**Hand-over note: welding robot on a floor track**

I visited a company that builds welding cells for makers of gates and steel furniture. It buys its robots in and adds its own fence, fixtures and welding source. It wants a six-axis arc welding robot on a floor track, supplied with torch, wire feeder, pedestal and control cabinet, wired and tested. It would take about 100 sets a year.

**The work**
- 10 kg payload; 1.4 m reach from the swivel axis to the wrist centre.
- Two fixtures stand side by side along the track: at least 1.1 m of working travel, at 0.5 m/s or more.
- Tables are at bench height, so the robot's foot should be 0.7 to 0.9 m above the floor.
- Repeatability ±0.1 mm.
- Welding at 300 A, 60% duty, two shifts a day.

**Fitting in**
- Floor space 2.8 x 1.1 m at most, not counting the moving arm or an open door.
- Complete set under 1,000 kg, the limit of their hoist.
- Supply 380 V three-phase, 4 kW at most without the welding source.
- The tool flange must take their other tools too: 62 mm boss, 4 mm pin, eight M4 on a 56 mm circle. They stock torch cables 24 mm thick.
- The fixtures are crowded with clamps, and hoses that catch on them are their main complaint today.

**Conditions**
- Spatter, grinding dust and some splashing: arm to IP54.
- ISO 10218-1, with stop functions to PL d. Their gate switch must connect.
- One person must be able to change a torch cable on site in half an hour.

**Money and us**
- Works cost should stay near €20,000 a set.
- We are a small machine works. Tooling has to pay for itself within the first year's sets, and two fitters do all final assembly.

# The design

The reach fixes the skeleton. I put the shoulder 150 mm ahead of the swivel axis and make the lower arm 614 mm long. The forearm is 625 mm, set 200 mm above the elbow joint. Stretched out, that gives 150 + 614 + √(625² + 200²) = 1,420 mm to the wrist centre.

The buyer gives 10 kg but no centre of gravity, so I have to set one. I allow 20 N m about J4 and J5, which puts the mass up to 204 mm from the wrist centre. The flange face is at 125 mm, so that is 79 mm beyond it. About J6 I allow 11 N m, or 112 mm off the axis.

**Keeping hoses away from the clamps**

A torch cable hung outside the arm is the cheap answer. It needs a slack loop long enough for the wrist's full turn, and that loop swings exactly where the clamps are. I run the cable inside instead: through J4, under the arched forearm and down through J6. J4 becomes a hollow strain-wave unit with a 50 mm bore. J6 has a 44 mm bore, 38 mm inside its acetal liner, for the 24 mm cable.

The price is paid at J6, whose motor can no longer sit on its own axis. A belt, a 5:1 gearhead, a mitre pair and a 17:66 spur pair bring the drive round the hole, 2.2 x 5 x 66/17 = 42.7:1 in all. I set the train to 3 arcmin. The wire tip stands about 91 mm off the J6 axis, so this lash is worth 0.08 mm in total. The thin ring gear is 42CrMo4, hobbed on its ground seats and then nitrided, because a quench would distort it.

The other lines rise through J1 in a tube of 42 mm bore. This puts the J1 motor beside the axis, driving a hollow 32.54:1 reducer through a 20:64 gear pair. From the turret to the elbow the lines run in a 36 mm conduit, behind a cover strip on the lower arm.

**One lower arm or two**

A forked lower arm would share the load between two sides. Its second side would have to pass outside the J2 motor cover, which ends 198 mm from the middle, and it would need another bearing. I use a single arm bolted overhung to the J2 output, since the reducer brings its own bearing pair.

**What the joints must hold**

I estimate 61 kg beyond J2, centred 0.70 m out when stretched: 61 x 9.81 x 0.70 = 419 N m. The payload adds 98.1 N x 1.47 m = 144 N m. J2 therefore needs about 563 N m. Its 2 kW motor and 129:1 reducer give 784 N m, which is the reducer's rating. J3 carries about 42 kg at 0.26 m plus the payload at 0.86 m, or 191 N m, and has 240 N m from 750 W at 126:1.

J4 gives 36 N m against 20. J5 gives 24 N m against 20, which leaves 4 N m for the wrist's own weight, about 3 N m (4 kg at 80 mm). J6 gives 15 N m against 11. Its mitre pair also presses on J5, with up to 11 x 17/66 = 2.8 N m, so with both fully loaded J5 needs 26 N m, a little above its rated 24 but far below its peak of 54. J1 lifts nothing and has 390 N m for acceleration. All motors are bought servos with brakes and absolute encoders, and both wrist motors are the same 150 W type.

**When an axis runs too far**

Half a degree past each end of J2 and J3, a lug on the lower arm meets a polyurethane buffer. I estimate 370 J at J2 against a 400 J buffer, and 77 J against 85 J at J3. At J1 a dog under the turret meets a soft 25 mm steel pin in the base. The pin bends and is then renewed. It takes the arm's 305 J, but a motor still pushing must be added to that sum before release.

These blows choose the iron. The turret carries the dog and the J2 buffers, so it is ductile iron. In the base the pin sits in a boss 60 mm across, so I take cheaper plain cast iron. Its wall has still to be worked out for the dog's 27 kN; if too weak, the base becomes ductile iron too.

The J2 stop also loads what stands below. I estimate 51 kN at 137 mm, or 7.0 kN m. Across the diagonal of the pedestal's legs, 537 mm, that is 13 kN a leg, or 15 MPa in a 60 x 60 x 4 tube. Across the rails, 564 mm apart, it is 12.4 kN on one side, where each guide block is rated 38.7 kN. The J1 stop bends the legs harder: 27 kN at 148 mm puts about 3.7 kN sideways on each, or 65 MPa just below the lower rail.

**Track, cabinet and the 1,000 kg**

A 40 mm steel slab would make a simple track bed. At 2,400 x 656 mm it weighs 494 kg, against 149 kg for two 150 x 200 x 6 box beams, and would take the set past the hoist's limit. The beams stand on feet 890 mm apart. With the whole 475 kg carriage load on one beam, mid-span sags about 0.014 mm.

A cabinet beside the track would add 440 mm to a 963 mm width and break the 1.1 m limit. At the track's end it would fit, as a carriage without it needs a shorter track, but fourteen motor and encoder leads would then flex in the energy chain. I let the cabinet ride on the carriage, so only seven lines run in the chain. The cost is more mass to move.

The track motor gives 7.7 N m x 15 x 0.9 / 0.036 m = 2.9 kN at the rack. Carriage and rotor together act like 655 kg, so 3 m/s² needs 2.0 kN. The gearbox stands on a slide on top of the carriage plate, and a jack screw pushes it into mesh. For two-shift work a lubricator feeds the rack's felt pinion and the four guide blocks.

The carriage top is at 350 mm, so a 450 mm pedestal brings the robot's foot to 800 mm.

**Made a hundred times a year**

Die-casting tools would not pay back in 100 sets. Lower arm, elbow, forearm, wrist body and the covers over motors and belts are sand-cast A356, with drafted outsides and 3 mm of stock on the main machined faces. The four load-bearing ones go out for T6 before any cut. In welded steel, a 7 mm aluminium wall would become 2.4 mm for the same weight, and these curved shapes cannot be folded from flat sheet.

The pedestal is sawn tube and laser-cut plate, because a cast column would need a large pattern. Cabinet and track covers are folded sheet. Shafts, hub and flange are turned, and the spur gears hobbed. The cast covers sit on 1 mm rubber squeezed to 0.8 mm, and the turning joints have lip seals.

**Current and stops**

Welding current runs in a 70 mm² cable through J1 to the wire feeder behind the elbow. At 300 A and 60% duty it makes 54,000 A² x 0.31 mΩ = 17 W per metre. A 21 mm thick acetal insulator between flange and torch keeps the current out of the wrist bearings.

The mains breaker is set to 6.1 A: √3 x 380 x 6.1 = 4.0 kVA. A bought safety controller reads every stop and the gate on two channels. It triggers the drives' safe torque off and drops two contactors in series.

**Assembly and service**

With two fitters, bench work has to run in parallel. Turret, J1 reducer and base are joined as one unit. The elbow, and the forearm with its wrist gears, are built on the bench, then bolted on. The order is track, carriage, pedestal, swivel unit, lower arm, elbow, forearm, leads and covers, feeder and torch, and the cabinet last.

For a torch cable change, the feeder's screws are slackened and it slides back 80 mm. The plug needs 62 mm to come out.

**Check against the brief**

- Payload 10 kg: met, within the wrist moments above, but with J5 and J6 both fully loaded only for short spells. J5's mean torque over the hardest cycle has to be worked out; above the reducer maker's limit for mean torque, J5 needs a larger reducer. A tool with its mass further out must be lighter.
- Reach 1.4 m: met, 1,420 mm.
- Travel 1.1 m: met. 1,386 mm between buffers, less 60 mm kept free at each end, leaves 1,266 mm.
- Track speed 0.5 m/s: met, 0.6 m/s at about 2,390 of 4,000 rpm.
- Foot height: met, 800 mm.
- Floor space: met, 2,474 x 963 mm with the carriage at its worst end.
- Mass: met by estimate at 820 kg, or 858 kg if the 38 kg transformer is counted on top. To be weighed.
- Supply: 380 V met; 4 kW not shown. The breaker is set to 4 kVA but lets short peaks through. The motors add up to 6.95 kW, so a hard continuous cycle could trip it, and the controller must then slow the axes. To be tested.
- Tool flange: met, once the torch's insulator and liner are off. The 24 mm torch cable has 29 mm at its narrowest, in J4.
- Hoses clear of the clamps: missed. The torch cable runs inside, but it lies open between the forearm's cheeks, the collision sensor's thin lead loops out at the torch, the conduit's loops stand out at shoulder and elbow, and the feeder's lines loop in the open behind the elbow. Before release, the sensor's lead, the torch cable and the feeder's lines need smooth guards. Their shapes have still to be worked out, so that they leave joints, collision sensor and feeder free to move and open for a cable change. The conduit's loops swing too far round J2 and J3 for a guard, so limits in the controller, set with the fixtures in place, hold the arm where they clear the clamps.
- Gate switch: met, it plugs into the gate station.
- Repeatability, two-shift life, cable heating at 300 A and the half-hour cable change: to be tested.
- IP54: missed. The leads' 46 x 22 mm passage into the wrist motors' chamber is open, and so are J4's 29 mm guide round the torch cable and the gap round that guide, where the leads pass. These need seals. The base is open underneath, through the 260 mm hole in the pedestal's top, and needs a floor with the deck's drains led out through it. None of this is in the model yet, and the arm must then be tested.
- ISO 10218-1: missed until J2 and J3 have larger buffers and J1's pin and its boss are proved with the motor pushing, then to be validated.
- PL d: to be validated.
- Works cost: not costed. Nor is it shown that the patterns pay back within 100 sets, or that two fitters can keep up. All three need quotes and timed hours. Sand patterns, the sawn and laser-cut pedestal, folded sheet and the shared wrist motor help to keep the cost down.

Some weak spots stay open. The conduit's two loops bend to under twice their diameter at the ends of J2 and J3, so the conduit is a wear part. The 15 mm welding cable inside then bends to under five times its own, so longer loops or tighter J2 and J3 limits must be settled with the cable's maker. The J2 and J3 buffers have only 8 to 10% in hand, and that I don't accept, because nothing else stops these axes if their control fails. Before release, both need larger blocks on seats set back to keep the range, sized with the arm's weight and the motor still pushing and then tested at full speed with 10 kg. The 51 kN at J2, and what it does to castings, pedestal and rails, must be worked out again for them. The model doesn't have these larger buffers and their seats yet, nor the guards for the hoses. Past 85° of J3 the controller holds J4 near zero, and interference zones keep the torch off pedestal, turret and cabinet.

design.py (build123d, millimetres) builds the pieces and their assembly, and ends with product, the parts list, where each made piece names the folder of its shop programs. Its other words: bodies: what moves as one, the first standing still; joins: how the copies of a body hold; joints: a tree, each at 0 in the pose drawn; stops: copies that meet at the end of a range; couples: gears, screws, belts and cables; cables: drawn only; order: each copy with the way it comes from, and how far; show: about six seconds of the product at work; stands: false if it is held, hung or bolted down; mounted: what a wall, door or bench holds; yearly: how many are made in a year; spec: the ratings, loads, sizes and flows of such a product; drives: what moves each axis; tools: tool points with their payload. Part 1 of 7:

FILE: design.py
"""Six-axis arc welding robot, 1.4 m reach and 10 kg payload, on a floor track with its pedestal and control cabinet."""

import math
from bisect import bisect
from collections import namedtuple
from functools import cache
from itertools import accumulate

from build123d import *


X, Y, Z = Vector(1, 0, 0), Vector(0, 1, 0), Vector(0, 0, 1)
V = Vector
STOCK = 3  # machining stock on castings
DRAFT = 1.5  # degrees
SLOPE = math.tan(math.radians(DRAFT))
LEAD = 0.5  # lead-in chamfer of seats and spigots
PLATE_BREAK, SHEET_BREAK = 0.5, 0.3  # on cut edges that a hand meets
PLAY = 0.04  # a spigot is so much under its seat
SLIP = 0.1  # or so much, where it is large and only centres what screws or a dowel then hold
GASKET_T, GASKET_GAP = 1, 0.8  # flat rubber, free and fitted
PITCH = {3: 0.5, 4: 0.7, 5: 0.8, 6: 1, 8: 1.25, 10: 1.5, 12: 1.75, 16: 2, 32: 1.5, 36: 1.5}
CLEAR = {3: 3.4, 4: 4.5, 5: 5.5, 6: 6.6, 8: 9, 10: 11, 12: 13.5, 16: 18}
TAP_DRILL = {3: 2.5, 4: 3.3, 5: 4.2, 6: 5, 8: 6.8, 10: 8.5, 12: 10.2, 16: 14, 36: 34.5}
HEAD = {3: 5.5, 4: 7, 5: 8.5, 6: 10, 8: 13, 10: 16, 12: 18, 16: 24}  # ISO 4762

# Skeleton. In these sizes the track runs along x, the arm faces -y, and the lower arm is on its right, at -x.
HEADING = 90  # the whole stands turned about z, so that the arm faces +x
BASE_Z = 800  # base face above the floor
SHOULDER_UP, SHOULDER_OUT = 460, 150
LOWER_ARM = 614
ELBOW_UP, FOREARM = 200, 625
FLANGE_DROP = 125
J1 = V(0, 0, BASE_Z)
J2 = J1 + V(0, -SHOULDER_OUT, SHOULDER_UP)
J3 = J2 + Z * LOWER_ARM
J4 = J3 + Z * ELBOW_UP
J5 = J4 - Y * FOREARM

# Servo motors with brake and absolute encoder: flange, length, pilot, screws, shaft, key
Motor = namedtuple("Motor", "frame length flange pilot lip pcd screw shaft reach key")
MOTOR_130 = Motor(130, 175, 12, 110, 6, 145, 8, 22, 50, 6)
MOTOR_110 = Motor(110, 180, 10, 95, 5, 130, 8, 19, 45, 6)
MOTOR_80 = Motor(80, 140, 8, 70, 3, 90, 5, 19, 35, 6)
MOTOR_60 = Motor(60, 118, 7, 50, 3, 70, 4, 14, 30, 5)
MOTOR_40 = Motor(40, 120, 5, 30, 2.5, 46, 3, 8, 30, 3)

# Reducers: flange, body, lengths behind and ahead of the flange's back, output, and the two rings of screws
Reducer = namedtuple("Reducer", "od flange body back ahead output pcd count screw out_pcd out_count out_screw")
RV1 = Reducer(222, 24, 182, 18, 52, 150, 204, 8, 10, 118, 8, 10)
RV2 = Reducer(189, 20, 160, 34, 40, 135, 174, 12, 8, 104, 10, 10)
RV3 = Reducer(133, 16, 110, 30, 32, 92, 122, 10, 6, 68, 8, 8)
WAVE4 = Reducer(138, 11, 112, 32.5, 25, 96, 126, 10, 5, 78, 8, 5)
WAVE5 = Reducer(84, 7, 64, 28.5, 20, 54, 74, 12, 3, 40, 12, 3)


class Belt(namedtuple("Belt", "teeth driven driver")):
    """An HTD 3M belt, 9 wide: its teeth and those of its two pulleys"""

    @property
    def centres(self):
        free = BELT_PITCH * (self.teeth - (self.driven + self.driver) / 2) / 4
        return free + math.sqrt(free**2 - (BELT_PITCH * (self.driven - self.driver) / math.tau) ** 2 / 2)


BELT_PITCH, BELT_WIDTH, PULLEY_WIDTH, PULLEY_HUB = 3, 9, 13, 7
BELT_4, BELT_5, BELT_6 = Belt(106, 72, 44), Belt(219, 40, 32), Belt(179, 44, 20)

# Base
FOOT_SIDE, FOOT_HEIGHT, FOOT_BOLTS = 400, 20, 335
DRUM_R, DRUM_TOP, DRUM_WALL = 187, 255, 8
DECK_TOP, DECK_UNDER, DECK_T = 182, 160, 22
RIB_COUNT, RIB_T, RIB_DEPTH = 6, 10, 70  # under the deck
# The J1 stop: at 169.5 degrees each way a dog cast under the turret meets a ductile pin in the deck. The pin's sleeve cushions a touch. Stretched out with 10 kg at full speed the arm brings 305 J:
# the pin yields at 1.1 kN m and bends 16 degrees, J1 runs on by 7, and dog and socket see 27 kN at most. A bent pin is renewed, with the turret lifted to inspect the reducer.
SWIVEL_STOP_R, STOP_PIN_D, STOP_PIN_TOP, STOP_SLEEVE = 148, 25, 254, (32, 24)
SOCKET_D, SOCKET_DEPTH, SOCKET_FLOOR = 60, 45, 10
DOG_W, DOG_OUT, DOG_UNDER = 22, 168, 234
GREASE_PCD = 92  # the ways through the J1 reducer's carrier; one lies over the drain in the deck
BOX_WIDTH, BOX_BACK, BOX_TOP = 270, 222, 150  # connector box
TUBE_D, TUBE_BORE, TUBE_FLANGE, TUBE_PCD, TUBE_TOP = 48, 42, 76, 63, 291  # cable tube on J1

# Turret
PLATE_R, PLATE_UNDER, PLATE_TOP = 170, 258, 278
RV1_SEAT = DECK_TOP - 2 + RV1.ahead
SWIVEL_MODULE, SWIVEL_GEAR, SWIVEL_PINION = 2, 64, 20
TUB_Y = SWIVEL_MODULE * (SWIVEL_GEAR + SWIVEL_PINION) / 2
TUB_R, TUB_FLOOR, TUB_TOP = 91, 300, 366
GEAR_FLOOR, GEAR_ROOF = 256, 278
BARREL_R, BARREL_IN, BARREL_OUT = 104, -72, 105
RV2_SEAT, MOTOR2_FACE = -42, 12
NECK = [(270, -128, 20, -108, 108, 3, 0), (300, -134, 20, -100, 100, 3, 0), (335, -162, 12, -82, 96, 3.2, 0), (375, -198, -14, -69, 99, 3.8, 0), (420, -228, -50, -66, 100, 4.5, 0), (455, -241, -66, -64, 97, 4.5, 0)]
GLAND_1 = V(-122, -28, 310)
CONDUIT_D, CONDUIT_BORE, CONDUIT_THREAD = 36, 31, 36
Cup = namedtuple("Cup", "r length dome pcd seat")  # the covers of the two big motors
CUP_1, CUP_2, CUP_WALL = Cup(TUB_R - 2, 128, 48, 166, 58), Cup(BARREL_R - 3, 92, 22, 183, 58), 5

# Lower arm: rows along the arm (height, front, back, inner face, outer face, fullness, parting)
ARM_PARTING = 140
ARM = [(z, *sizes, 6, ARM_PARTING) for z, *sizes in [(0, -95, 95, 82, 178), (55, -87, 101, 85, 190), (110, -66, 109, 106, 202), (170, -38, 113, 124, 208), (250, -17, 113, 130, 209), (330, -11, 108, 131, 209), (410, -15, 96, 128, 209), (480, -32, 80, 116, 208), (545, -56, 66, 92, 183), (LOWER_ARM, -66, 62, 72, 150)]]
ARM_WALL = 7
HUB2_R, HUB2_IN, HUB2_OUT, HUB2_FLOOR = 102, -75, -184, -146
HUB3_R, HUB3_IN, HUB3_OUT, HUB3_FLOOR = 72, -63, -156, -116
STRIP_X, STRIP_T = -204, 2
STRIP = [(-6, 148, 6), (96, 148, 6), (102, 320, 900), (62, 486, 6), (-14, 486, 6), (18, 300, 500)]
STRIP_SCREWS = [V(STRIP_X, y, z) for z, row in ((159, (9, 45, 81)), (474, (-1, 25, 51))) for y in row]
CLIP_WINDOWS = [[(51, 207, 31), (54, 250, 28)], [(44, 386, 25), (36, 426, 24)]]  # round-ended, behind the strip; the web between them closes the arm against twist
CLIP_SEATS, CLIP_UP = [V(-145, 48, 230), V(-145, 41, 400)], 25  # hold the conduit behind the strip

# Elbow housing, about J3
ELBOW_FRONT, ELBOW_BACK, ELBOW_RIGHT, ELBOW_LEFT = -180, 4, -110, 108
ELBOW_BOX = [(ELBOW_FRONT, 114, 12), (-148, 80, 14), (-72, 80, 20), (ELBOW_BACK, 150, 20), (ELBOW_BACK, 240, 20), (-36, 277, 20), (ELBOW_FRONT, 277, 10)]
ELBOW_CAP = [(-177, 116, 12), (-147, 84, 14), (-108, 84, 20), (-60, 128, 20), (-60, 238, 20), (-90, 266, 20), (-177, 266, 10)]
ELBOW_CAP_X, ELBOW_CAP_SEAT, ELBOW_WALL = -190, -126, 7
ELBOW_CAP_SCREWS = [(-171, 190, -Y), (-120, 267, Z), (-5, 195, Y), (-125, 89, -Z)]
BARREL3_R, BARREL3_IN, RV3_SEAT, MOTOR3_FACE = 77, -60, -36, 26
COLLAR_R, COLLAR_FRONT, WAVE4_SEAT = 77, -203, -184
MOTOR4 = V(-BELT_4.centres, -125.5, ELBOW_UP)
BRACKET_SCREWS, BELT_JACKS = ([V(ELBOW_RIGHT, -88, 178 + side * up) for side in (-1, 1)] for up in (74, 85))
LEAD_HOLES = [V(x, ELBOW_BACK, 172) for x in (-38, 38)]  # gas and control lines; welding cable
LEAD_HOLE, GROMMET_HOLE = 25, 23  # in the housing and in the feeder's bracket: a motor's plug or the welding cable's lug passes, and a split grommet closes round the lead
FEEDER_SCREWS = [V(x, ELBOW_BACK, z) for x in (-70, 70) for z in (172, 228)]
ACCESSORY_HOLES = [V(ELBOW_LEFT, y, z) for y in (-142, -52) for z in (135, 235)]  # for a valve or a wire brake

# Stops of J2 and J3: a lug cast on the lower arm's inner face meets one of two polyurethane buffers, half a degree past each end of the range.
# The buffers stop arm and rotor from full speed, stretched out with 10 kg, before any castings meet.
J2_RANGE, J3_RANGE, STOP_MARGIN = [-90, 155], [-145, 90], 0.5
Stop = namedtuple("Stop", "lug_y lug_z lug_x turns size x backs")  # the lug; how far it has turned at each buffer; their size and place; the far corners of the anvils behind them
STOP_2 = Stop((4, 48), (112, 162), (-136, -61), (J2_RANGE[0] - STOP_MARGIN, J2_RANGE[1] + STOP_MARGIN), (36, 50, 40), -80,
              {-1: [(100, -146), (168, -165)], 1: [(20, -158), (28, -186), (56, -186), (62, -114)]})
STOP_3 = Stop((0, 40), (-81, -117), (-122, -49), (-J3_RANGE[0] + STOP_MARGIN, -J3_RANGE[1] - STOP_MARGIN), (36, 36, 20), -68,
              {-1: [(-10, 146), (-60, 100)], 1: [(-78, 84), (-122, 84)]})
MARK_W, MARK_UP = 26, 2  # the zero marks' pads on the lower arm's hubs

# Forearm, about the wrist centre: rows along it (distance back, bottom, top, half widths, fullness, parting)
FORE = [(y, low, high, -half, half, n, 0) for y, low, high, half, n in [(0, -50, 50, 80, 6), (60, -39, 62, 80, 6), (140, -25, 82, 80, 6), (220, -24, 91, 80, 6), (290, -36, 90, 80, 5.5), (333, -52, 82, 76, 3.8), (366, -60, 68, 66, 2.4), (397, -64, 64, 64, 2)]]
CHEEK_IN, CHEEK_OUT, CHEEK_R, CHEEK_SEAT, CHEEK_BOSS = 63, 84, 56, 63, 55
ROOT_R, ROOT_FRONT, ROOT_FACE, ROOT_BACK = 73, 387, 406, 420  # the forearm ends at ROOT_FACE; the ring behind it is the hub's flange
ROOT_BORE, ROOT_SPIGOT, ROOT_PCD = 110, 8, 128
BRIDGE_FRONT, BRIDGE_UNDER = 176, 19  # the motor chamber between the cheeks
HATCH, HATCH_BORE, HATCH_D, HATCH_PCD = V(0, 242, BRIDGE_UNDER), 84, 108, 96  # under the wrist motors' sockets
SIDE = [(0, 0, 50), (260, -492, -496), (328, 17, 14), (328, 70, 14), (235, -462, 554)]  # circles that the side cover's rim runs round
SIDE_OUT, SIDE_WALL, SIDE_TAPER, SIDE_SINK = 125, 4, 5, 8
SIDE_SCREWS = [(58, -21), (322, 17), (322, 69), (160, 73), (58, 50)]
SIDE_WEBS = (-70, -45, 45, 95, 105)  # the way from each to the wall
MOTORS_UP = 48
MOTOR5, MOTOR6 = (V(side * CHEEK_OUT, math.sqrt(belt.centres**2 - MOTORS_UP**2), MOTORS_UP) for side, belt in ((-1, BELT_5), (1, BELT_6)))
MOTOR_PLATE_SCREWS = [(dy, dz) for dy in (-34, 34) for dz in (-12, 12)]

# Wrist
WRIST_R, WRIST_TOP, WRIST_BOTTOM, CAP_BOTTOM, CAP_PCD = 56, -60, -100, -118, 101
EAR_R, EAR_NEAR, EAR_FAR = 34, (-52, -29), (22, 60)
ROLLER_SHOULDER, ROLLER_RELIEF = 82, 1  # the housing shoulder of a crossed roller ring RB6013: body and cap bear on its outer ring alone
RING_TEETH, TWIST_TEETH = 66, 17  # module 1
TWIST_X = (RING_TEETH + TWIST_TEETH) / 2
WRIST_BORE, FLANGE_D, FLANGE_PCD = 44, 62, 56  # the hollow-wrist tool flange: eight M4 on 56 and a 4 mm pin
MITRE_MODULE, MITRE_TEETH, MITRE_FACE, MITRE_BACK, MITRE_PIN = 1.5, 16, 5, 21, 17.5
TRUNNION_SEAT, TRUNNION_FACE, GEARHEAD_PCD = 70, 75, 52
SLEEVE_D, SLEEVE_OFF, MESH_SHIM = 22, 0.2, 0.5  # the twist shaft's eccentric sleeve sets the spur mesh, and a shim behind each mitre gear theirs
# J6 is set to 3 arcmin: 1.0 from the spur pair, 1.1 from the mitre pair and 0.8 from the gearhead. The thin ring gear is never quenched: its teeth are finish-cut on its ground seats, and nitrided.
# The solid pinion is case-hardened, and its journal then ground from its pitch line. Together they run out by 0.01 at most: the pair's play stays between 0.003 and 0.017, and at its slackest
# the wire can move by 0.05 each way. At J6's rated 15 N m the flanks carry 700 MPa; the ring bears 760 as tempered and 1000 nitrided.
SPUR_PLAY, MITRE_PLAY = 0.01, 0.015
BELT_X = 112  # the wrist belts run at this distance to each side
INSULATOR_D, INSULATOR_BOTTOM = 84, -146
TORCH_NUT, TORCH_KNEE, TORCH_BEND, TORCH_REACH = -292, -332, 35, 143

# Track
TRACK_RIGHT, TRACK_LENGTH = 420, 2400
TRACK_MIDDLE = TRACK_RIGHT - TRACK_LENGTH / 2
BEAM_W, BEAM_H, BEAM_WALL, BEAM_Y, BEAM_UNDER = 150, 200, 6, 253, 30
BEAM_TOP, BEAM_OUT, BEAM_IN = BEAM_UNDER + BEAM_H, BEAM_Y + BEAM_W / 2, BEAM_Y - BEAM_W / 2
CROSS_SIDE, CROSS_WALL, END_T = 100, 5, 15
STATIONS = [TRACK_MIDDLE + k * 890 for k in (-1, 0, 1)]  # cross members and feet
END_PLATE = (750, BEAM_H - 6, 4)
END_VENT, END_VENTS = 16, [V(side * BEAM_Y, -60, 0) for side in (-1, 1)]  # let the beams breathe
FOOT_PLATE, FOOT_Y, LEVELLER = (200, 130, 20), 370, V(55, -18, 0)
STRIP_W, STRIP_H, BED_W, BED_Y, BED_LENGTH = 75, 15, 80, -168, 1620
DATUM_H = 5  # the shoulders that rails and rack are clamped against while they are screwed down
RAIL_Y, RAIL_PITCH, RAIL_COUNT, RAIL_W, RAIL_H, BLOCK_H, BLOCK_HOLES = 282, 80, 28, 28, 26, 45, 40  # size 30 profile rail
RAIL_Z = BEAM_TOP + STRIP_H
RACK_MODULE, RACK_TEETH, RACK_SIDE, RACK_BACK, TRACK_PINION = 3, 168, 29, 26, 24
COVER_T, COVER_LOW, COVER_TOP, COVER_IN = 2, 213, 317, 200
STOP_X, STOP_SIZE, BUFFER_SIZE, BUFFER_LENGTH, BUFFER_Z = 1170, (40, 80, 58), (80, 36), 32, 47
STRIKER, STRIKER_T = (84, 36), 5  # on the saddles' outer ends
OVERRUN = 50  # the limit switch trips so far before the buffers
CARRIAGE_X, CARRIAGE_W, CARRIAGE_T, CARRIAGE_TOP = (-695, 235), 624, 25, 350
CARRIAGE_PLATE = (CARRIAGE_X[1] - CARRIAGE_X[0], CARRIAGE_W, 10, sum(CARRIAGE_X) / 2)
SADDLE_X, SADDLE_L, SADDLE_Y, SADDLE_T, RISER_Y = (-600, 140), 100, (160, 312), 20, 176
LAND_W, LAND_DEPTH = 40, 1  # milled under the carriage plate, for the risers
DRIVE = V(92, -90, CARRIAGE_TOP)
SLIDE, SLIDE_T, SLIDE_HOLES, JACK_GAP = (190, 110), 16, (160, 80), 10  # carries the gearbox and sets the rack's mesh
GEARBOX = DRIVE + Z * SLIDE_T
GEARBOX_D, GEARBOX_H, GEARBOX_NOSE, GEARBOX_PCD, GEARBOX_SHAFT, GEARBOX_REACH = 96, 104, 60, 82, 25, 72
CHAIN_Y, CHAIN_W, CHAIN_H, CHAIN_R, CHAIN_FIXED, CHAIN_TOWED = 470, 93, 35, 125, -570, -20  # energy chain behind the far beam

# Pedestal
LEG, LEG_WALL, LEG_AT = 60, 4, 190
TOP_SIDE, TOP_T, SHOE_T, SHOE_BOLT, GUSSET_T = 456, 20, 12, 254, 6
TOP_PLATE = (TOP_SIDE, TOP_SIDE, 6)
MID_RAIL = 586
TOP_OPENING = 260

# Cabinet, about the middle of its bottom
CABINET = V(-497, 30, CARRIAGE_TOP)
CAB_W, CAB_D, CAB_H, SHEET_T, CAB_RETURN = 510, 440, 695, 2, 25
DOOR_X, DOOR_Z, DOOR_GAP, DOOR_DEPTH = (-245, 253), (22, 668), 8, 13
ROOF_LIP, FLOOR_LIP = 35, 30


# ---------------------------------------------------------------- features

Cut = namedtuple("Cut", "kind what points way size depth more")
CUTS = []  # the table of machined features; each feature below enters itself


def on(at, way):
    """The plane through at that looks along way."""
    way = V(way).normalized()
    return Plane(V(at), Y if abs(way.X) > 0.9 else (X - way * way.X).normalized(), way)


def ring(count, pcd, at, way, start=0):
    turns = [math.radians(start + 360 * k / count) for k in range(count)]
    return [on(at, way).from_local_coords((pcd / 2 * math.cos(t), pcd / 2 * math.sin(t))) for t in turns]


def shifted(points, by):
    return [p + by for p in points]


def rod(points, way, d, length, mode=Mode.ADD):
    """Cylinders from the points along way."""
    with Locations(*[on(p, way) for p in (points if isinstance(points, list) else [points])]):
        Cylinder(d / 2, length, align=(Align.CENTER, Align.CENTER, Align.MIN), mode=mode)


def hollow(points, way, d, length):
    rod(points, way, d, length, Mode.SUBTRACT)


def block(xs, ys, zs, mode=Mode.ADD):
    with Locations(tuple(sum(span) / 2 for span in (xs, ys, zs))):
        Box(*(abs(b - a) for a, b in (xs, ys, zs)), mode=mode)


def chain(runs, plane):
    """A face from (start, middle, end) arcs or single corners, with straight lines between them."""
    runs = [[plane.from_local_coords((p.X, p.Y)) for p in run] for run in runs]
    edges = []
    for run, after in zip(runs, runs[1:] + runs[:1]):
        if len(run) == 3:
            edges.append(Edge.make_three_point_arc(*run))
        if (after[0] - run[-1]).length > 1e-6:
            edges.append(Edge.make_line(run[-1], after[0]))
    return Face(Wire(edges))


def outline(corners, plane=Plane.XY, inset=0):
    """A face through corners (u, v) or (u, v, radius), counter-clockwise; inset moves all its edges inward."""
    spots, runs = [V(*c[:2]) for c in corners], []
    for k, corner in enumerate(corners):
        back, ahead = (spots[k - 1] - spots[k]).normalized(), (spots[(k + 1) % len(spots)] - spots[k]).normalized()
        half, middle = math.radians(back.get_angle(ahead)) / 2, (back + ahead).normalized()
        convex = 1 if ahead.cross(back).Z > 0 else -1
        p = spots[k] + middle * (convex * inset / math.sin(half))
        if len(corner) == 2:
            runs.append([p])
        else:
            r = max(corner[2] - convex * inset, 3 if inset else 0)
            runs.append([p + back * (r / math.tan(half)), p + middle * (r / math.sin(half) - r), p + ahead * (r / math.tan(half))])
    return chain(runs, plane)


def band(circles, plane=Plane.XY, inset=0):
    """A face that runs counter-clockwise round circles (u, v, radius); a negative radius is a hollow."""
    circles = [(V(u, v), r - inset) for u, v, r in circles]
    normals = [math.atan2((b - a).Y, (b - a).X) - math.acos((r - s) / (b - a).length) for (a, r), (b, s) in zip(circles, circles[1:] + circles[:1])]
    runs = []
    for k, (centre, r) in enumerate(circles):
        sweep = (normals[k] - normals[k - 1]) % math.tau - (math.tau if r < 0 else 0)
        runs.append([centre + V(math.cos(t), math.sin(t)) * r for t in (normals[k - 1], normals[k - 1] + sweep / 2, normals[k])])
    return chain(runs, plane)


def oblong(width, height, radius=0, u=0, v=0):
    return [(u + a * width / 2, v + b * height / 2, radius)[: 3 if radius else 2] for a, b in ((-1, -1), (1, -1), (1, 1), (-1, 1))]


def turned(corners, at=V(0, 0, 0), way=Z, mode=Mode.ADD):
    """Revolves corners (radius, height) or (radius, height, fillet) about way."""
    plane = on(at, way)
    revolve(outline(corners, Plane(plane.origin, plane.x_dir, -plane.y_dir)), Axis(plane.origin, plane.z_dir), mode=mode)


def drafted(face, way, length, edge=0, taper=DRAFT):
    """A prism that narrows along way, its far edges rounded."""
    solid = Solid.extrude(face, way * length)
    solid = solid.draft([f for f in solid.faces() if abs(f.normal_at().dot(way)) < 0.5], on(face.center(), way), taper)
    far = max(solid.faces(), key=lambda f: f.center().dot(way))
    return solid.fillet(edge, far.edges()) if edge else solid


def pitched(at, way, pull, half):
    """Gives a flat face that lies along the pull its draft: it falls away to both sides of the parting through at."""
    fall = half * math.tan(math.radians(1))
    extrude(outline([(-half, -fall), (0, 0), (half, -fall), (half, 12), (-half, 12)], Plane(at, pull, pull.cross(way))), half, both=True, mode=Mode.SUBTRACT)


def across(x):
    """The plane at x in which (u, v) are (y, z)."""
    return Plane.YZ.offset(x)


def faced(what, at, way, size):
    """A face milled flat over (width, height)."""
    CUTS.append(Cut("face", what, [at], way, size, 0, None))
    extrude(outline(oblong(*size), on(at, way)), 3 * STOCK, dir=way, mode=Mode.SUBTRACT)


def ledge(what, at, way, run, length, width, depth):
    """A step or channel with its floor at at. It runs out at both ends, and its sides are milled to size."""
    CUTS.append(Cut("ledge", what, [at], way, (length, width), depth, run))
    extrude(outline(oblong(length, width), Plane(at, run, way)), depth, dir=way, mode=Mode.SUBTRACT)


def seat(what, at, way, d, depth, cored=0, fit=False):
    """A milled bore that opens a hole of diameter cored; a fit is H7, with a lead-in."""
    CUTS.append(Cut("fit" if fit else "seat", what, [at], way, d, depth, cored))
    lead = LEAD if fit else 0
    turned([(0, -depth), (d / 2, -depth), *([(d / 2, -lead)] if fit else []), (d / 2 + lead, 0), (0, 0)], at, way, Mode.SUBTRACT)


def bore(what, at, way, d, depth, drilled=True):
    """An H7 seat finished with a boring head: drilled first, or opened from milled seats that lie in line."""
    CUTS.append(Cut("bore", what, [at], way, d, depth, drilled))
    hollow(at, -way, d, depth)


def spotface(what, points, way, d, depth):
    CUTS.append(Cut("spot", what, points, way, d, depth, None))
    hollow(points, -way, d, depth)


def drill(what, points, way, d, depth, ream=False):
    CUTS.append(Cut("ream" if ream else "drill", what, points, way, d, depth, None))
    hollow(points, -way, d, depth)
    if ream:
        hollow(points, -way, d - 0.2, depth + 2)


def fitted_slot(what, at, way, run, d, depth):
    """A through slot, H7 across; run joins the centres of its round ends."""
    CUTS.append(Cut("slot", what, [at], way, d, depth, run))
    extrude(band([(end * run.length / 2, 0, d / 2) for end in (-1, 1)], Plane(at, run, way)), depth, dir=-way, mode=Mode.SUBTRACT)


def tap(what, points, way, m, depth, through=False):
    """Metric threads; a blind one is drilled three pitches deeper."""
    CUTS.append(Cut("tap", what, points, way, m, depth, through))
    hollow(points, -way, m, depth)
    if not through:
        hollow(points, -way, TAP_DRILL[m], depth + 3 * PITCH[m])


def countersink(what, points, way, m, depth):
    """Clearance holes for ISO 10642 heads."""
    r, head = CLEAR[m] / 2, 1.15 * m
    CUTS.append(Cut("sink", what, points, way, m, depth, 2 * head))
    for p in points:
        turned([(0, -depth), (r, -depth), (r, r - head), (head, 0), (0, 0)], p, way, Mode.SUBTRACT)


# ---------------------------------------------------------------- flowing bodies


def section(x, y0, y1, z0, z1, n, mid, slope, side):
    """The outline across X at x: y0 to y1 wide at height mid, z0 to z1 high. n: 2 an ellipse, 3 full, 6 nearly square; (above, below) if they differ. Both halves lean in from mid by slope, the draft."""
    y, half, edges = (y0 + y1) / 2, (y1 - y0) / 2, []
    for high, power in zip((z1 - mid, z0 - mid), n if isinstance(n, tuple) else (n, n)):
        if abs(high) < 1e-6:
            edges.append(Edge.make_line((x, y1, mid), (x, y0, mid)))
            continue
        lean = min(slope * abs(high), 0.6 * half)
        turns = [k * math.pi / 400 for k in range(401)]
        rise = [abs(math.sin(t)) ** (2 / power) if 0 < k < 400 else 0 for k, t in enumerate(turns)]
        fine = [Vector(x, y + (half - lean * r) * math.copysign(abs(math.cos(t)) ** (2 / power), math.cos(t)), mid + high * r) for t, r in zip(turns, rise)]
        run = [0, *accumulate((b - a).length for a, b in zip(fine, fine[1:]))]
        spots = [(bisect(run, s := run[-1] * k / 12) - 1, s) for k in range(1, 12)]
        points = [fine[0], *(fine[i] + (fine[i + 1] - fine[i]) * ((s - run[i]) / (run[i + 1] - run[i])) for i, s in spots), fine[-1]]
        ways = [Vector(0, -lean, way * high).normalized() * (run[-1] / 12) for way in (1, -1)]
        edges.append(Edge.make_spline(points, ways, parameters=list(range(13)), scale=False))
    return Wire([edges[side < 0], Edge.make_line((x, y0, mid), (x, y1, mid))] if side else edges)


def rounded(s, depth, how):
    """Rows that close the end s over depth: a "dome", a barrel about "y" or "z" (which narrows at its tip, for draft), or "flat" with an edge of that radius."""
    x, y0, y1, z0, z1, n, mid = s
    y, out = (y0 + y1) / 2, []
    for f in (0.12, 0.2, 0.3, 0.4, 0.5, 0.6, 0.7, 0.8, 0.87, 0.93, 0.97, 0.99, 1):
        fy, fz = {"dome": (f, f), "y": (1, f), "z": (f, 1 - (1 - f) ** 4 * 1.3), "flat": (1, 1)}[how]
        edge = abs(depth) * (1 - f) * (how == "flat")
        out.append((x + depth * (1 - math.sqrt(1 - f * f)), y + (y0 - y) * fy + edge, y + (y1 - y) * fy - edge, mid + (z0 - mid) * fz + edge, mid + (z1 - mid) * fz - edge, n, mid))
    return out


def even(rows):
    """Rows at even steps, on curves that pass through the given ones and never overshoot them: a loft through uneven sections bulges."""
    flat = [(*r[:5], *(r[5] if isinstance(r[5], tuple) else (r[5], r[5])), r[6]) for r in rows]
    steps = [math.hypot(b[0] - a[0], max(abs(v - u) for u, v in zip(a[1:5], b[1:5]))) for a, b in zip(flat, flat[1:])]
    rates = [[(v - u) / h for u, v in zip(a, b)] for a, b, h in zip(flat, flat[1:], steps)]
    slopes = [rates[0], *([2 * p * q / (p + q) if p * q > 0 else 0 for p, q in zip(a, b)] for a, b in zip(rates, rates[1:])), rates[-1]]
    out, count = [], min(max(round(sum(steps) / 15), 20), 40)
    for i in range(count):
        s, k = i * sum(steps) / (count - 1), 0
        while k < len(steps) - 1 and s > steps[k]:
            s, k = s - steps[k], k + 1
        t, h = s / steps[k], steps[k]
        r = [(1 + 2 * t) * (1 - t) ** 2 * a + t * (1 - t) ** 2 * h * p + t * t * (3 - 2 * t) * b + t * t * (t - 1) * h * q for a, b, p, q in zip(flat[k], flat[k + 1], slopes[k], slopes[k + 1])]
        out.append((*r[:5], (r[5], r[6]), r[7]))
    return out


def laid(rows, wall, start, end, past):
    rows = [(*r[:5], r[5] if len(r) > 5 else 2.5, r[6] if len(r) > 6 else (r[3] + r[4]) / 2) for r in rows]
    if wall:
        slope = lambda k, i: (rows[min(k + 1, len(rows) - 1)][i] - rows[max(k - 1, 0)][i]) / (rows[min(k + 1, len(rows) - 1)][0] - rows[max(k - 1, 0)][0])
        rows = [(r[0], *(r[i] + wall * math.hypot(1, slope(k, i)) * (1 if i % 2 else -1) for i in range(1, 5)), *r[5:]) for k, r in enumerate(rows)]
    for way, how in ((1, start), (-1, end)):
        first, rest = (rows[0], rows[1:]) if way > 0 else (rows[-1], rows[-2::-1])
        first = (first[0] + way * (wall if how else -past * bool(wall)), *first[1:])
        rows = ((rounded(first, way * max(how[0] - wall, 1), how[1]) if how else [first]) + rest)[::way]
    return even(rows)


def body(rows, wall=0.0, start=None, end=None, side=0, past=1.0, draft=1.5, at=Plane.XY):
    """A smooth solid along X through rows (x, y0, y1, z0, z1, n, mid); n and mid may be left off; mid = z0 (a flat bottom) is for solid bodies with square or dome ends only.
    start, end: (depth, "dome", "y", "z" or "flat") closes that end inside the first or last x, round or with an edge radius, and the next row lies further in than depth; None cuts it square and leaves it open.
    With wall: the room inside, which runs past an open end. side: 1 or -1 gives only what lies above or below mid; a room then reaches 1 past it, so that a half shell is the one less the other. at: where X, Y and Z lie."""
    rows = [(*r[:6], r[6] - side * bool(wall)) for r in laid(rows, wall, start, end, past)]
    near = [(rows[max(k - 1, 0)], rows[min(k + 1, len(rows) - 1)]) for k in range(len(rows))]
    steep = [min(math.hypot(1, max(abs(b[1] - a[1]), abs(b[2] - a[2])) / (b[0] - a[0])), 4) for a, b in near]
    return Solid.make_loft([at * section(*r, math.tan(math.radians(draft)) * s, side) for r, s in zip(rows, steep)])


# ---------------------------------------------------------------- castings
# Each has a skin (the outside, with stock on the faces that are machined) and a core (the room inside, with its prints).

UPRIGHT = Plane((0, 0, 0), Z, -X)  # rows run up; their width is y, their height is -x
LENGTHWISE = Plane((0, 0, 0), Y, X)  # rows run back; their width is z, their height is x
SHOULDER = J2 - J1
FOOT_HOLES = [V(a * FOOT_BOLTS / 2, b * FOOT_BOLTS / 2, 0) for a in (-1, 1) for b in (-1, 1)]
FOOT_DOWELS = [V(-130, -178, 0), V(178, 130, 0)]
DOWEL_FLOAT = 2  # the first dowel places the base; the second only clocks it, in a slot that points at the first
DECK_LOW = DECK_UNDER - STOCK
DECK_HIGH = DECK_LOW + DECK_T
DECK_DRAINS = ring(4, 260, Z * DECK_HIGH, Z, 45)
HARNESS_POST = V(-16, 92, DECK_LOW)
STOP_PIN = V(0, -SWIVEL_STOP_R, DECK_TOP)
GREASE_DRAIN = V(0, -GREASE_PCD / 2, DECK_UNDER)  # J1 is filled here until grease leaves by the plugs in the turret, and drains here
CONNECTOR_SCREWS = [V(x, BOX_BACK, z) for x in (-120, 0, 120) for z in (26, 136)]
BOX_WINDOW = (228, 94, 10, 0, 81)


def flange_ring(unit, at, way):
    return ring(unit.count, unit.pcd, at, way, 180 / unit.count)


def output_ring(unit, at, way):
    return ring(unit.out_count, unit.out_pcd, at, way, 180 / unit.out_count)


def motor_ring(motor, at, way):
    return ring(4, motor.pcd, at, way, 45)


def stop_lug(stop, centre):
    """The stop's lug on the lower arm; it narrows toward the joint."""
    (y0, y1), (z0, z1), (x0, x1) = stop.lug_y, stop.lug_z, stop.lug_x
    grow = 2 * (stop.x - x0) * SLOPE
    return drafted(outline(oblong(y1 - y0 + grow, abs(z1 - z0), 3, (y0 + y1) / 2, centre.Z + (z0 + z1) / 2), across(x0)), X, x1 - x0, 2)


def buffer_seat(stop, side, centre):
    """The plane on which the buffer for the low (-1) or high end of the range stands. Its draft is the lug's, so that the two meet flat."""
    turn, ahead = stop.turns[side > 0], Y * -side
    middle = V(stop.x, stop.lug_y[side < 0], sum(stop.lug_z) / 2)
    way = (-ahead - X * SLOPE).normalized()
    return Plane(centre + (middle - way * stop.size[2]).rotate(Axis.X, turn), (X - way * way.X).rotate(Axis.X, turn), way.rotate(Axis.X, turn))


def anvil(stop, side, centre):
    """The rib that backs a buffer; it runs out from the parting."""
    place = buffer_seat(stop, side, centre)
    middle = place.origin - place.x_dir * (place.origin.X / place.x_dir.X)
    corners = [middle + X.cross(place.z_dir) * end * (stop.size[1] / 2 - stop.x * SLOPE) for end in (-1, 1)] + [centre + V(0, *p) for p in stop.backs[side]]
    return drafted(outline([(p.Y, p.Z, 3) for p in corners], across(0)), -X, stop.size[0] / 2 + 1 - stop.x)


def buffer_taps(stop, centre):
    for side in (-1, 1):
        place = buffer_seat(stop, side, centre)
        tap("buffer screw", [place.origin], place.z_dir, 6, 12)


@cache
def base_skin():
    top = DRUM_TOP + STOCK
    with BuildPart() as skin:
        add(drafted(outline(oblong(FOOT_SIDE, FOOT_SIDE, 30), Plane.XY.offset(-STOCK)), Z, FOOT_HEIGHT + STOCK, 4))
        turned([(0, 10), (DRUM_R + 8, 10), (DRUM_R + 8, FOOT_HEIGHT - 1), (DRUM_R, FOOT_HEIGHT + 1, 7), (DRUM_R - 4.5, top), (0, top)])
        add(drafted(outline(oblong(BOX_WIDTH, 200, 10, 0, BOX_BACK + STOCK - 98), Plane.XY.offset(-STOCK)), Z, BOX_TOP + STOCK, 8, 1))
        add(drafted(outline(oblong(44, 40, 12, 0, -DRUM_R + 12), Plane.XY.offset(10)), Z, DRUM_TOP - 14, 5))  # rib under the zero mark
        for p in FOOT_HOLES:
            turned([(0, 10), (24, 10), (23, FOOT_HEIGHT + 6, 2), (0, FOOT_HEIGHT + 6)], p)
    return skin.part


@cache
def base_core():
    r = DRUM_R - DRUM_WALL
    with BuildPart() as core:
        turned([(0, -45), (r - 18, -45), (r - 18, 12), (r, 26, 5), (r - 3, DECK_LOW, 12), (18, DECK_LOW), (18, DECK_TOP + STOCK),
                (82, DECK_TOP + STOCK, 5), (100, DECK_HIGH, 10), (r - 3, DECK_HIGH, 8), (r - 4.5, DRUM_TOP + 40), (0, DRUM_TOP + 40)])
        rib = outline([(r + 2, DECK_LOW - RIB_DEPTH), (r + 2, DECK_LOW + 1), (80, DECK_LOW + 1)], Plane.XZ.offset(RIB_T / 2))
        with PolarLocations(0, RIB_COUNT):
            add(Solid.extrude(rib, Y * RIB_T), mode=Mode.SUBTRACT)
        boss = band([(0, STOP_PIN.Y, SOCKET_D / 2), (0, -DRUM_R, SOCKET_D / 2 + 4)], Plane.XY.offset(DECK_TOP + STOCK))  # the stop pin's socket, tied to the drum
        extrude(boss, STOCK + SOCKET_DEPTH + SOCKET_FLOOR, dir=-Z, mode=Mode.SUBTRACT)
        extrude(outline(oblong(BOX_WIDTH - 22, BOX_TOP - 28, 10, 0, 80), Plane.XZ.offset(-100)), BOX_BACK - 112, dir=Y)
        extrude(outline(oblong(*BOX_WINDOW), Plane.XZ.offset(-100)), BOX_BACK - 60, dir=Y)
    return core.part


def make_base():
    with BuildPart() as base:
        add(base_skin())
        add(base_core(), mode=Mode.SUBTRACT)
        drill("deck drains", DECK_DRAINS, Z, 7, DECK_T)  # they also take the fixture's screws
        faced("foot", V(0, 14, 0), -Z, (FOOT_SIDE + 10, FOOT_SIDE + 40))
        seat("under the deck", Z * DECK_LOW, -Z, 150, STOCK, 36)
        drill("anchor holes", FOOT_HOLES, -Z, CLEAR[16], FOOT_HEIGHT + 6)
        drill("dowel hole", FOOT_DOWELS[:1], -Z, 12, FOOT_HEIGHT, ream=True)
        fitted_slot("dowel slot", FOOT_DOWELS[1], -Z, (FOOT_DOWELS[1] - FOOT_DOWELS[0]).normalized() * DOWEL_FLOAT, 12, FOOT_HEIGHT)
        faced("rim", Z * DRUM_TOP, Z, (2 * DRUM_R, 2 * DRUM_R))
        spotface("anchor pads", shifted(FOOT_HOLES, Z * (FOOT_HEIGHT + 6)), Z, 32, 2)
        seat("reducer seat", Z * (DECK_TOP + STOCK), Z, RV1.output, STOCK + 2, 36, fit=True)
        floor = Z * (DECK_TOP - 2)
        seat("cable tube", floor, Z, TUBE_D + 0.5, DECK_TOP + 2 - DECK_UNDER, 36)
        drill("reducer screws", output_ring(RV1, floor, Z), Z, CLEAR[RV1.out_screw], DECK_TOP - 2 - DECK_UNDER)
        tap("cable tube screws", ring(4, TUBE_PCD, floor, Z), Z, 5, DECK_TOP - 2 - DECK_UNDER, through=True)
        tap("grease drain", [floor + Y * GREASE_DRAIN.Y], Z, 10, DECK_TOP - 2 - DECK_UNDER, through=True)
        seat("stop pin", STOP_PIN + Z * STOCK, Z, STOP_PIN_D, STOCK + SOCKET_DEPTH, fit=True)
        faced("connector face", V(0, BOX_BACK, BOX_TOP / 2), Y, (BOX_WIDTH + 10, BOX_TOP + 10))
        tap("connector plate", CONNECTOR_SCREWS, Y, 5, 12, through=True)
        tap("harness post", [HARNESS_POST], -Z, 6, 12)
        drill("drift hole", [STOP_PIN - Z * (SOCKET_DEPTH + SOCKET_FLOOR)], -Z, 9, SOCKET_FLOOR)
    return base.part


TUB = V(0, TUB_Y, 0)
TUB_SCREWS = ring(4, CUP_1.pcd, TUB + Z * TUB_TOP, Z)
BARREL_SCREWS = ring(4, CUP_2.pcd, SHOULDER + X * BARREL_OUT, X)
EYE_HOLES = [V(x, y, PLATE_TOP + 2) for x, y in ((-128, 60), (128, 60), (138, -60), (-132, -68))]
GREASE_1 = [V(x, 24, TUB_FLOOR + STOCK + 1) for x in (-50, 50)]  # two vents, under the motor cover
HARNESS_ARCH = V(-48, -17, 328)  # the top of the harness's bend from the cable tube to the gland
GREASE_2 = SHOULDER + V(-2, -BARREL_R - 4, 0)  # fills the room between motor and reducer; the grease leaves by the plug in the arm's hub


@cache
def turret_skin():
    with BuildPart() as skin:
        with BuildPart() as plate:
            extrude(band([(0, 0, PLATE_R), (0, TUB_Y, TUB_R + 5)], Plane.XY.offset(PLATE_UNDER - 1)), PLATE_TOP - PLATE_UNDER + 4)
            pitched(Z * (PLATE_TOP + 2), Z, X, 200)
            pitched(Z * PLATE_UNDER, -Z, X, 200)
            fillet([e for e in plate.edges() if e.center().Z > PLATE_TOP - 2 and e.geom_type != GeomType.LINE or e.center().Z > PLATE_TOP - 2 and abs(e.center().X) > 1], 6)
        with BuildPart():
            turned([(0, RV1_SEAT - 6), (114, RV1_SEAT - 6), (118, PLATE_UNDER + 5), (0, PLATE_UNDER + 5)])
            pitched(Z * (RV1_SEAT - 5), -Z, X, 120)
        turned([(0, PLATE_TOP - 6), (TUB_R + 1, PLATE_TOP - 6), (TUB_R, TUB_TOP + 5), (0, TUB_TOP + 5)], TUB)
        add(body([(z, y0, y1, -x1, -x0, n, mid) for z, y0, y1, x0, x1, n, mid in NECK], at=UPRIGHT))
        turned([(0, BARREL_IN - STOCK), (BARREL_R - 1.5, BARREL_IN - STOCK), (BARREL_R, 0), (BARREL_R - 2, BARREL_OUT + STOCK), (0, BARREL_OUT + STOCK)], SHOULDER, X)
        turned([(0, -STOCK), (25, -STOCK), (28, 70), (0, 70)], GLAND_1, X)
        for way, pad in ((-X, -BARREL_IN - 2), (X, 9)):
            add(drafted(outline(oblong(20, 34, 4, GREASE_2.Y + 10, GREASE_2.Z), across(0)), way, pad, 3, 1))  # pad for the grease plug and the J2 zero mark
            add(drafted(outline(oblong(36, 20, 3, -PLATE_R - 4, PLATE_UNDER + 11), across(0)), way, 14, 2))  # lug for the J1 zero mark
            add(drafted(outline([(108, DOG_UNDER), (DOG_OUT, DOG_UNDER, 4), (DOG_OUT, PLATE_UNDER + 8), (108, PLATE_UNDER + 8)], across(0)), way, DOG_W / 2, 2))  # the J1 stop's dog
        for side in (-1, 1):
            add(anvil(STOP_2, side, SHOULDER))
    return skin.part


@cache
def turret_core():
    with BuildPart() as core:
        turned([(0, TUB_FLOOR + STOCK), (TUB_R - 7, TUB_FLOOR + STOCK, 5), (TUB_R - 7, TUB_TOP + STOCK), (TUB_R + 1.5, TUB_TOP + STOCK), (TUB_R + 2.5, TUB_TOP + 40), (0, TUB_TOP + 40)], TUB)
        hollow(shifted(TUB_SCREWS, Z * STOCK), -Z, 19, 26 + STOCK)
        add(body([(294, -122, -6, -92, 92, 3, 0), (335, -152, -8, -87, 74, 3.2, 0), (375, -187, -23, -91, 61, 3.8, 0), (400, -204, -40, -92, 59, 4.2, 0)], at=UPRIGHT) - turret_wall())
        extrude(outline(oblong(72, 36, 8, 0, TUB_FLOOR + STOCK + 18.5), Plane.XZ.offset(40)), 70, dir=Y)  # from the tub into the neck
        rod(TUB + Z * 245, Z, 44, 70)
        with BuildPart():  # lightens the tub's floor
            rod(TUB + Z * 260, Z, 150, 15)
            rod(Z * 250, Z, 210, 40, Mode.INTERSECT)
        rod(GLAND_1 - X * 30, X, CONDUIT_BORE, 100)
        for end in (V(-8, -2, 312), GLAND_1 + X * 24):  # room for the harness's arch
            way = end - HARNESS_ARCH
            rod(HARNESS_ARCH - way.normalized() * 5, way, CONDUIT_BORE + 3, way.length + 5)
        turned([(0, BARREL_IN - 45), (RV2.od / 2 - 3, BARREL_IN - 45), (RV2.od / 2 - 3, RV2_SEAT - STOCK), (RV2.body / 2 - 3, RV2_SEAT - STOCK), (RV2.body / 2 - 3, RV2_SEAT + RV2.back - 1), (52, RV2_SEAT + RV2.back - 1),
                (52, MOTOR2_FACE + STOCK), (BARREL_R - 9, MOTOR2_FACE + STOCK, 5), (BARREL_R - 9, BARREL_OUT + 45), (0, BARREL_OUT + 45)], SHOULDER, X)
        hollow(shifted(BARREL_SCREWS, X * 50), -X, 19, 76)
        rod(SHOULDER + V(50, 36, -60), V(0, 1, -2), 34, 70)  # the shoulder motor's leads
        turned([(0, RV1_SEAT - 45), (RV1.body / 2 - 3, RV1_SEAT - 45), (RV1.body / 2 - 3, GEAR_FLOOR - STOCK - 4), (67, GEAR_FLOOR - STOCK - 4), (67, GEAR_ROOF - STOCK), (23, GEAR_ROOF - STOCK), (23, TUB_FLOOR + 10), (0, TUB_FLOOR + 10)])
    return core.part


def turret_wall():
    """The barrel's wall and the tub's floor, which the neck's room leaves standing."""
    return Solid.make_cylinder(BARREL_R - 1, 200, on(SHOULDER - X * 100, X)) + Solid.make_cylinder(TUB_R - 3, TUB_FLOOR + STOCK + 1, on(TUB, Z))


def make_turret():
    with BuildPart() as turret:
        add(turret_skin())
        add(turret_core(), mode=Mode.SUBTRACT)
        tap("lifting eyes", EYE_HOLES, Z, 8, PLATE_TOP + 2 - PLATE_UNDER + 3, through=True)  # they also take the fixture's screws
        under = Z * RV1_SEAT
        faced("J1 flange", under, -Z, (240, 240))
        seat("J1 reducer seat", under, -Z, RV1.body, RV1.back + 2, 134, fit=True)
        seat("gear room", under + Z * (RV1.back + 2), -Z, 140, GEAR_ROOF - RV1_SEAT - RV1.back - 2, 46)
        seat("tube seal", Z * GEAR_ROOF, -Z, 62, 9, 46, fit=True)
        seat("tube hole", Z * (GEAR_ROOF + 9), -Z, TUBE_D + 4, 20, 46)
        tap("J1 reducer screws", flange_ring(RV1, under, -Z), -Z, RV1.screw, 18)
        seat("tub rim", TUB + Z * (TUB_TOP + STOCK), Z, 2 * TUB_R + 3, STOCK, 146)
        pad = TUB + Z * TUB_FLOOR
        seat("J1 motor pad", pad + Z * (STOCK + 1), Z, 146.6, STOCK + 1)
        seat("J1 motor pilot", pad, Z, MOTOR_110.pilot, MOTOR_110.lip + 1, fit=True)
        seat("pinion room", pad - Z * (MOTOR_110.lip + 1), Z, 50, TUB_FLOOR - MOTOR_110.lip - GEAR_FLOOR + 4)
        tap("J1 motor screws", motor_ring(MOTOR_110, pad, Z), Z, MOTOR_110.screw, 14)
        tap("J1 cover screws", TUB_SCREWS, Z, 6, 14)
        seat("J2 rim", SHOULDER + X * (BARREL_IN - 6), -X, 2 * BARREL_R + 2, 6, RV2.od - 6)
        seat("J2 flange room", SHOULDER + X * BARREL_IN, -X, RV2.od + 2, RV2_SEAT - BARREL_IN, RV2.body - 6)
        seat("J2 reducer seat", SHOULDER + X * RV2_SEAT, -X, RV2.body, RV2.back + 2, 104, fit=True)
        seat("J2 motor pilot", SHOULDER + X * (RV2_SEAT + RV2.back + 2), -X, MOTOR_130.pilot, MOTOR2_FACE + STOCK - RV2_SEAT - RV2.back - 2, 104, fit=True)
        tap("J2 reducer screws", flange_ring(RV2, SHOULDER + X * RV2_SEAT, -X), -X, RV2.screw, 18)
        seat("gland boss", GLAND_1 - X * STOCK, -X, 52, STOCK, CONDUIT_BORE)
        tap("gland", [GLAND_1], -X, CONDUIT_THREAD, 14)
        faced("cover rim", SHOULDER + X * BARREL_OUT, X, (2 * BARREL_R + 4, 2 * BARREL_R + 4))
        seat("J2 motor pad", SHOULDER + X * (MOTOR2_FACE + STOCK), X, 162, STOCK, MOTOR_130.pilot)
        tap("J2 motor screws", motor_ring(MOTOR_130, SHOULDER + X * MOTOR2_FACE, X), X, MOTOR_130.screw, 12)
        tap("J2 cover screws", BARREL_SCREWS, X, 6, 14)
        tap("grease plug", GREASE_1, Z, 6, GREASE_1[0].Z - GEAR_ROOF, through=True)
        drill("grease way", [GREASE_2], -Y, 6, BARREL_R + 6 - MOTOR_130.pilot / 2)
        tap("grease plug", [GREASE_2], -Y, 10, 13)
        buffer_taps(STOP_2, SHOULDER)
    return turret.part


@cache
def cup_skin(cup):
    with BuildPart() as skin:
        turned([(0, -STOCK), (cup.r + 1, -STOCK), (cup.r - 2, cup.length, cup.dome), (0, cup.length)])
        with PolarLocations(0, 4):
            add(drafted(outline(oblong(40, 17, 8, cup.pcd / 2 + 11.5), Plane.XY.offset(cup.length + 1)), -Z, cup.length - cup.seat - 1), mode=Mode.SUBTRACT)
    return skin.part


@cache
def cup_core(cup):
    inner = cup.r - CUP_WALL
    with BuildPart() as core:
        turned([(0, -35), (inner + 1, -35), (inner + 1, -STOCK), (inner - 2, cup.length - CUP_WALL, cup.dome - CUP_WALL), (0, cup.length - CUP_WALL)])
        with PolarLocations(0, 4):
            add(Solid.extrude(outline(oblong(40, 26, 12.5, cup.pcd / 2 + 7), Plane.XY.offset(-40)), Z * (cup.length + 40)), mode=Mode.SUBTRACT)
    return core.part


def motor_cover(cup):
    with BuildPart() as cover:
        add(cup_skin(cup))
        add(cup_core(cup), mode=Mode.SUBTRACT)
        faced("rim", V(0, 0, 0), -Z, (2 * cup.r + 8, 2 * cup.r + 8))
        spotface("screw seats", ring(4, cup.pcd, Z * (cup.seat + 2), Z), Z, 12, 2)
        drill("screw holes", ring(4, cup.pcd, V(0, 0, 0), -Z), -Z, CLEAR[6], cup.seat)
    return cover.part


def make_swivel_motor_cover():
    return motor_cover(CUP_1)


def make_shoulder_motor_cover():
    return motor_cover(CUP_2)


ARM_TOP = Z * LOWER_ARM
GREASE_PLUGS = [X * (HUB2_FLOOR - STOCK), ARM_TOP + X * (HUB3_FLOOR - STOCK)]
RV2_OUT, RV3_OUT = RV2_SEAT - RV2.ahead, RV3_SEAT - RV3.ahead

@cache
def lower_arm_skin():
    with BuildPart() as skin:
        add(body(ARM, at=UPRIGHT))
        for at, r, inner, outer in ((V(0, 0, 0), HUB2_R, HUB2_IN, HUB2_OUT), (ARM_TOP, HUB3_R, HUB3_IN, HUB3_OUT)):
            turned([(0, -inner - STOCK), (r - (ARM_PARTING + inner) * SLOPE, -inner - STOCK), (r, ARM_PARTING), (r + (ARM_PARTING + outer) * SLOPE, -outer, r / 6), (0, -outer)], at, -X)
            add(drafted(outline(oblong(16, MARK_W, 3, 8 - r - MARK_UP, at.Z), across(-ARM_PARTING)), X, ARM_PARTING + inner + STOCK, taper=1))
        add(stop_lug(STOP_2, V(0, 0, 0)))
        add(stop_lug(STOP_3, ARM_TOP))
    return skin.part


@cache
def lower_arm_core():
    with BuildPart() as core:
        add(body([(80, -10, 88, 148, 180), (125, -44, 100, 128, 195), *[(z, y0 + ARM_WALL, y1 - ARM_WALL, x0 + ARM_WALL, x1 - 14, 5) for z, y0, y1, x0, x1, *_ in ARM[3:8]], (548, -30, 50, 120, 170)], at=UPRIGHT))
        add(drafted(band([(0, 0, 80), (44, 88, 36)], across(-240)), X, 240 + HUB2_FLOOR - STOCK, 5))
        add(drafted(band([(0, LOWER_ARM, 57), (18, 538, 32)], across(-240)), X, 240 + HUB3_FLOOR - STOCK, 5))
        for window in CLIP_WINDOWS:
            extrude(band(window, across(-240)), 60, dir=X)
        hollow(shifted(CLIP_SEATS, -X * 2), X, 16, 14)
        rod(X * (HUB2_FLOOR + 14), X, 76, 95)  # the hubs are cored from inside
        rod(ARM_TOP + X * (HUB3_FLOOR + 12), X, 46, 80)
        turned([(75, HUB2_FLOOR + 14, 4), (HUB2_R - 10, HUB2_FLOOR + 14, 4), (HUB2_R - 10, HUB2_IN + 35), (75, HUB2_IN + 35)], way=X)
    return core.part


def make_lower_arm():
    with BuildPart() as arm:
        add(lower_arm_skin())
        add(lower_arm_core(), mode=Mode.SUBTRACT)
        tap("grease plugs", GREASE_PLUGS, -X, 8, 17, through=True)  # they also take the fixture's screws
        for name, at, unit, r, inner, out, floor in (("J2", V(0, 0, 0), RV2, HUB2_R, HUB2_IN, RV2_OUT, HUB2_FLOOR), ("J3", ARM_TOP, RV3, HUB3_R, HUB3_IN, RV3_OUT, HUB3_FLOOR)):
            faced(name + " hub", at + X * inner, X, (2 * r + 4, 2 * r + 4))
            seat(name + " output seat", at + X * inner, X, unit.output, inner - out, fit=True)
            heads = output_ring(unit, at + X * floor, -X)
            spotface(name + " screw seats", shifted(heads, -X * STOCK), -X, 2 * unit.out_screw + 2, STOCK)
            drill(name + " screws", heads, -X, CLEAR[unit.out_screw], out - floor)
        faced("strip land", V(STRIP_X, 40, 320), -X, (170, 440))
        tap("strip screws", STRIP_SCREWS, -X, 5, 14, through=True)
        spotface("clip seats", shifted(CLIP_SEATS, -X * 2), -X, 20, 2)
        tap("clip screws", CLIP_SEATS, -X, 5, 9.5)
    return arm.part


ROLL = Z * ELBOW_UP
ELBOW_NECK = [(-70, -28), (72, 10), (46, 92, 40), (-24, 150, 20), (-160, 150, 20), (-166, 104, 20)]
GLAND_2_WAY = (V(0, *ELBOW_BOX[3][:2]) - V(0, *ELBOW_BOX[2][:2])).cross(V(ELBOW_RIGHT + STOCK, *ELBOW_BOX[2][:2]) - V(ELBOW_CAP_X, *ELBOW_CAP[2][:2])).normalized()
GLAND_2_OUT = (GLAND_2_WAY * GLAND_2_WAY.X - X).normalized()  # along the slanted face, away from the lower arm
GLAND_2 = (V(ELBOW_RIGHT + STOCK, *ELBOW_BOX[2][:2]) + V(ELBOW_RIGHT + STOCK, *ELBOW_BOX[3][:2]) + V(ELBOW_CAP_X, *ELBOW_CAP[2][:2]) + V(ELBOW_CAP_X, *ELBOW_CAP[3][:2])) / 4
GLAND_2 += GLAND_2_WAY * 0.5 + GLAND_2_OUT * 8 + GLAND_2_OUT.cross(GLAND_2_WAY) * 6
GREASE_3 = V(8, 0, -BARREL3_R - 1.5)  # as for J2
LEAD_3 = V(70, -108, 77)
ELBOW_SCREWS = [V(ELBOW_RIGHT, y, z) for y, z, _ in ELBOW_CAP_SCREWS]


@cache
def elbow_skin():
    with BuildPart() as skin:
        add(drafted(outline(ELBOW_BOX, across(0), -3), -X, STOCK - ELBOW_RIGHT, taper=1))
        add(drafted(outline(ELBOW_BOX, across(0), -3), X, ELBOW_LEFT, 9, 1))
        add(drafted(outline(ELBOW_NECK, across(0)), -X, 46, 6))
        add(drafted(outline(ELBOW_NECK, across(0)), X, MOTOR3_FACE - 3, 6))
        turned([(0, BARREL3_IN - STOCK), (BARREL3_R, BARREL3_IN - STOCK), (BARREL3_R + 1.5, 0), (BARREL3_R + 0.7, MOTOR3_FACE + STOCK, 8), (0, MOTOR3_FACE + STOCK)], way=X)
        turned([(0, -ELBOW_FRONT - 6), (COLLAR_R, -ELBOW_FRONT - 6), (COLLAR_R, 5 - COLLAR_FRONT), (0, 5 - COLLAR_FRONT)], ROLL, -Y)
        pitched(ROLL + Y * (COLLAR_FRONT - 4), -Y, X, 85)
        for side in (-1, 1):
            add(anvil(STOP_3, side, V(0, 0, 0)))
    return skin.part
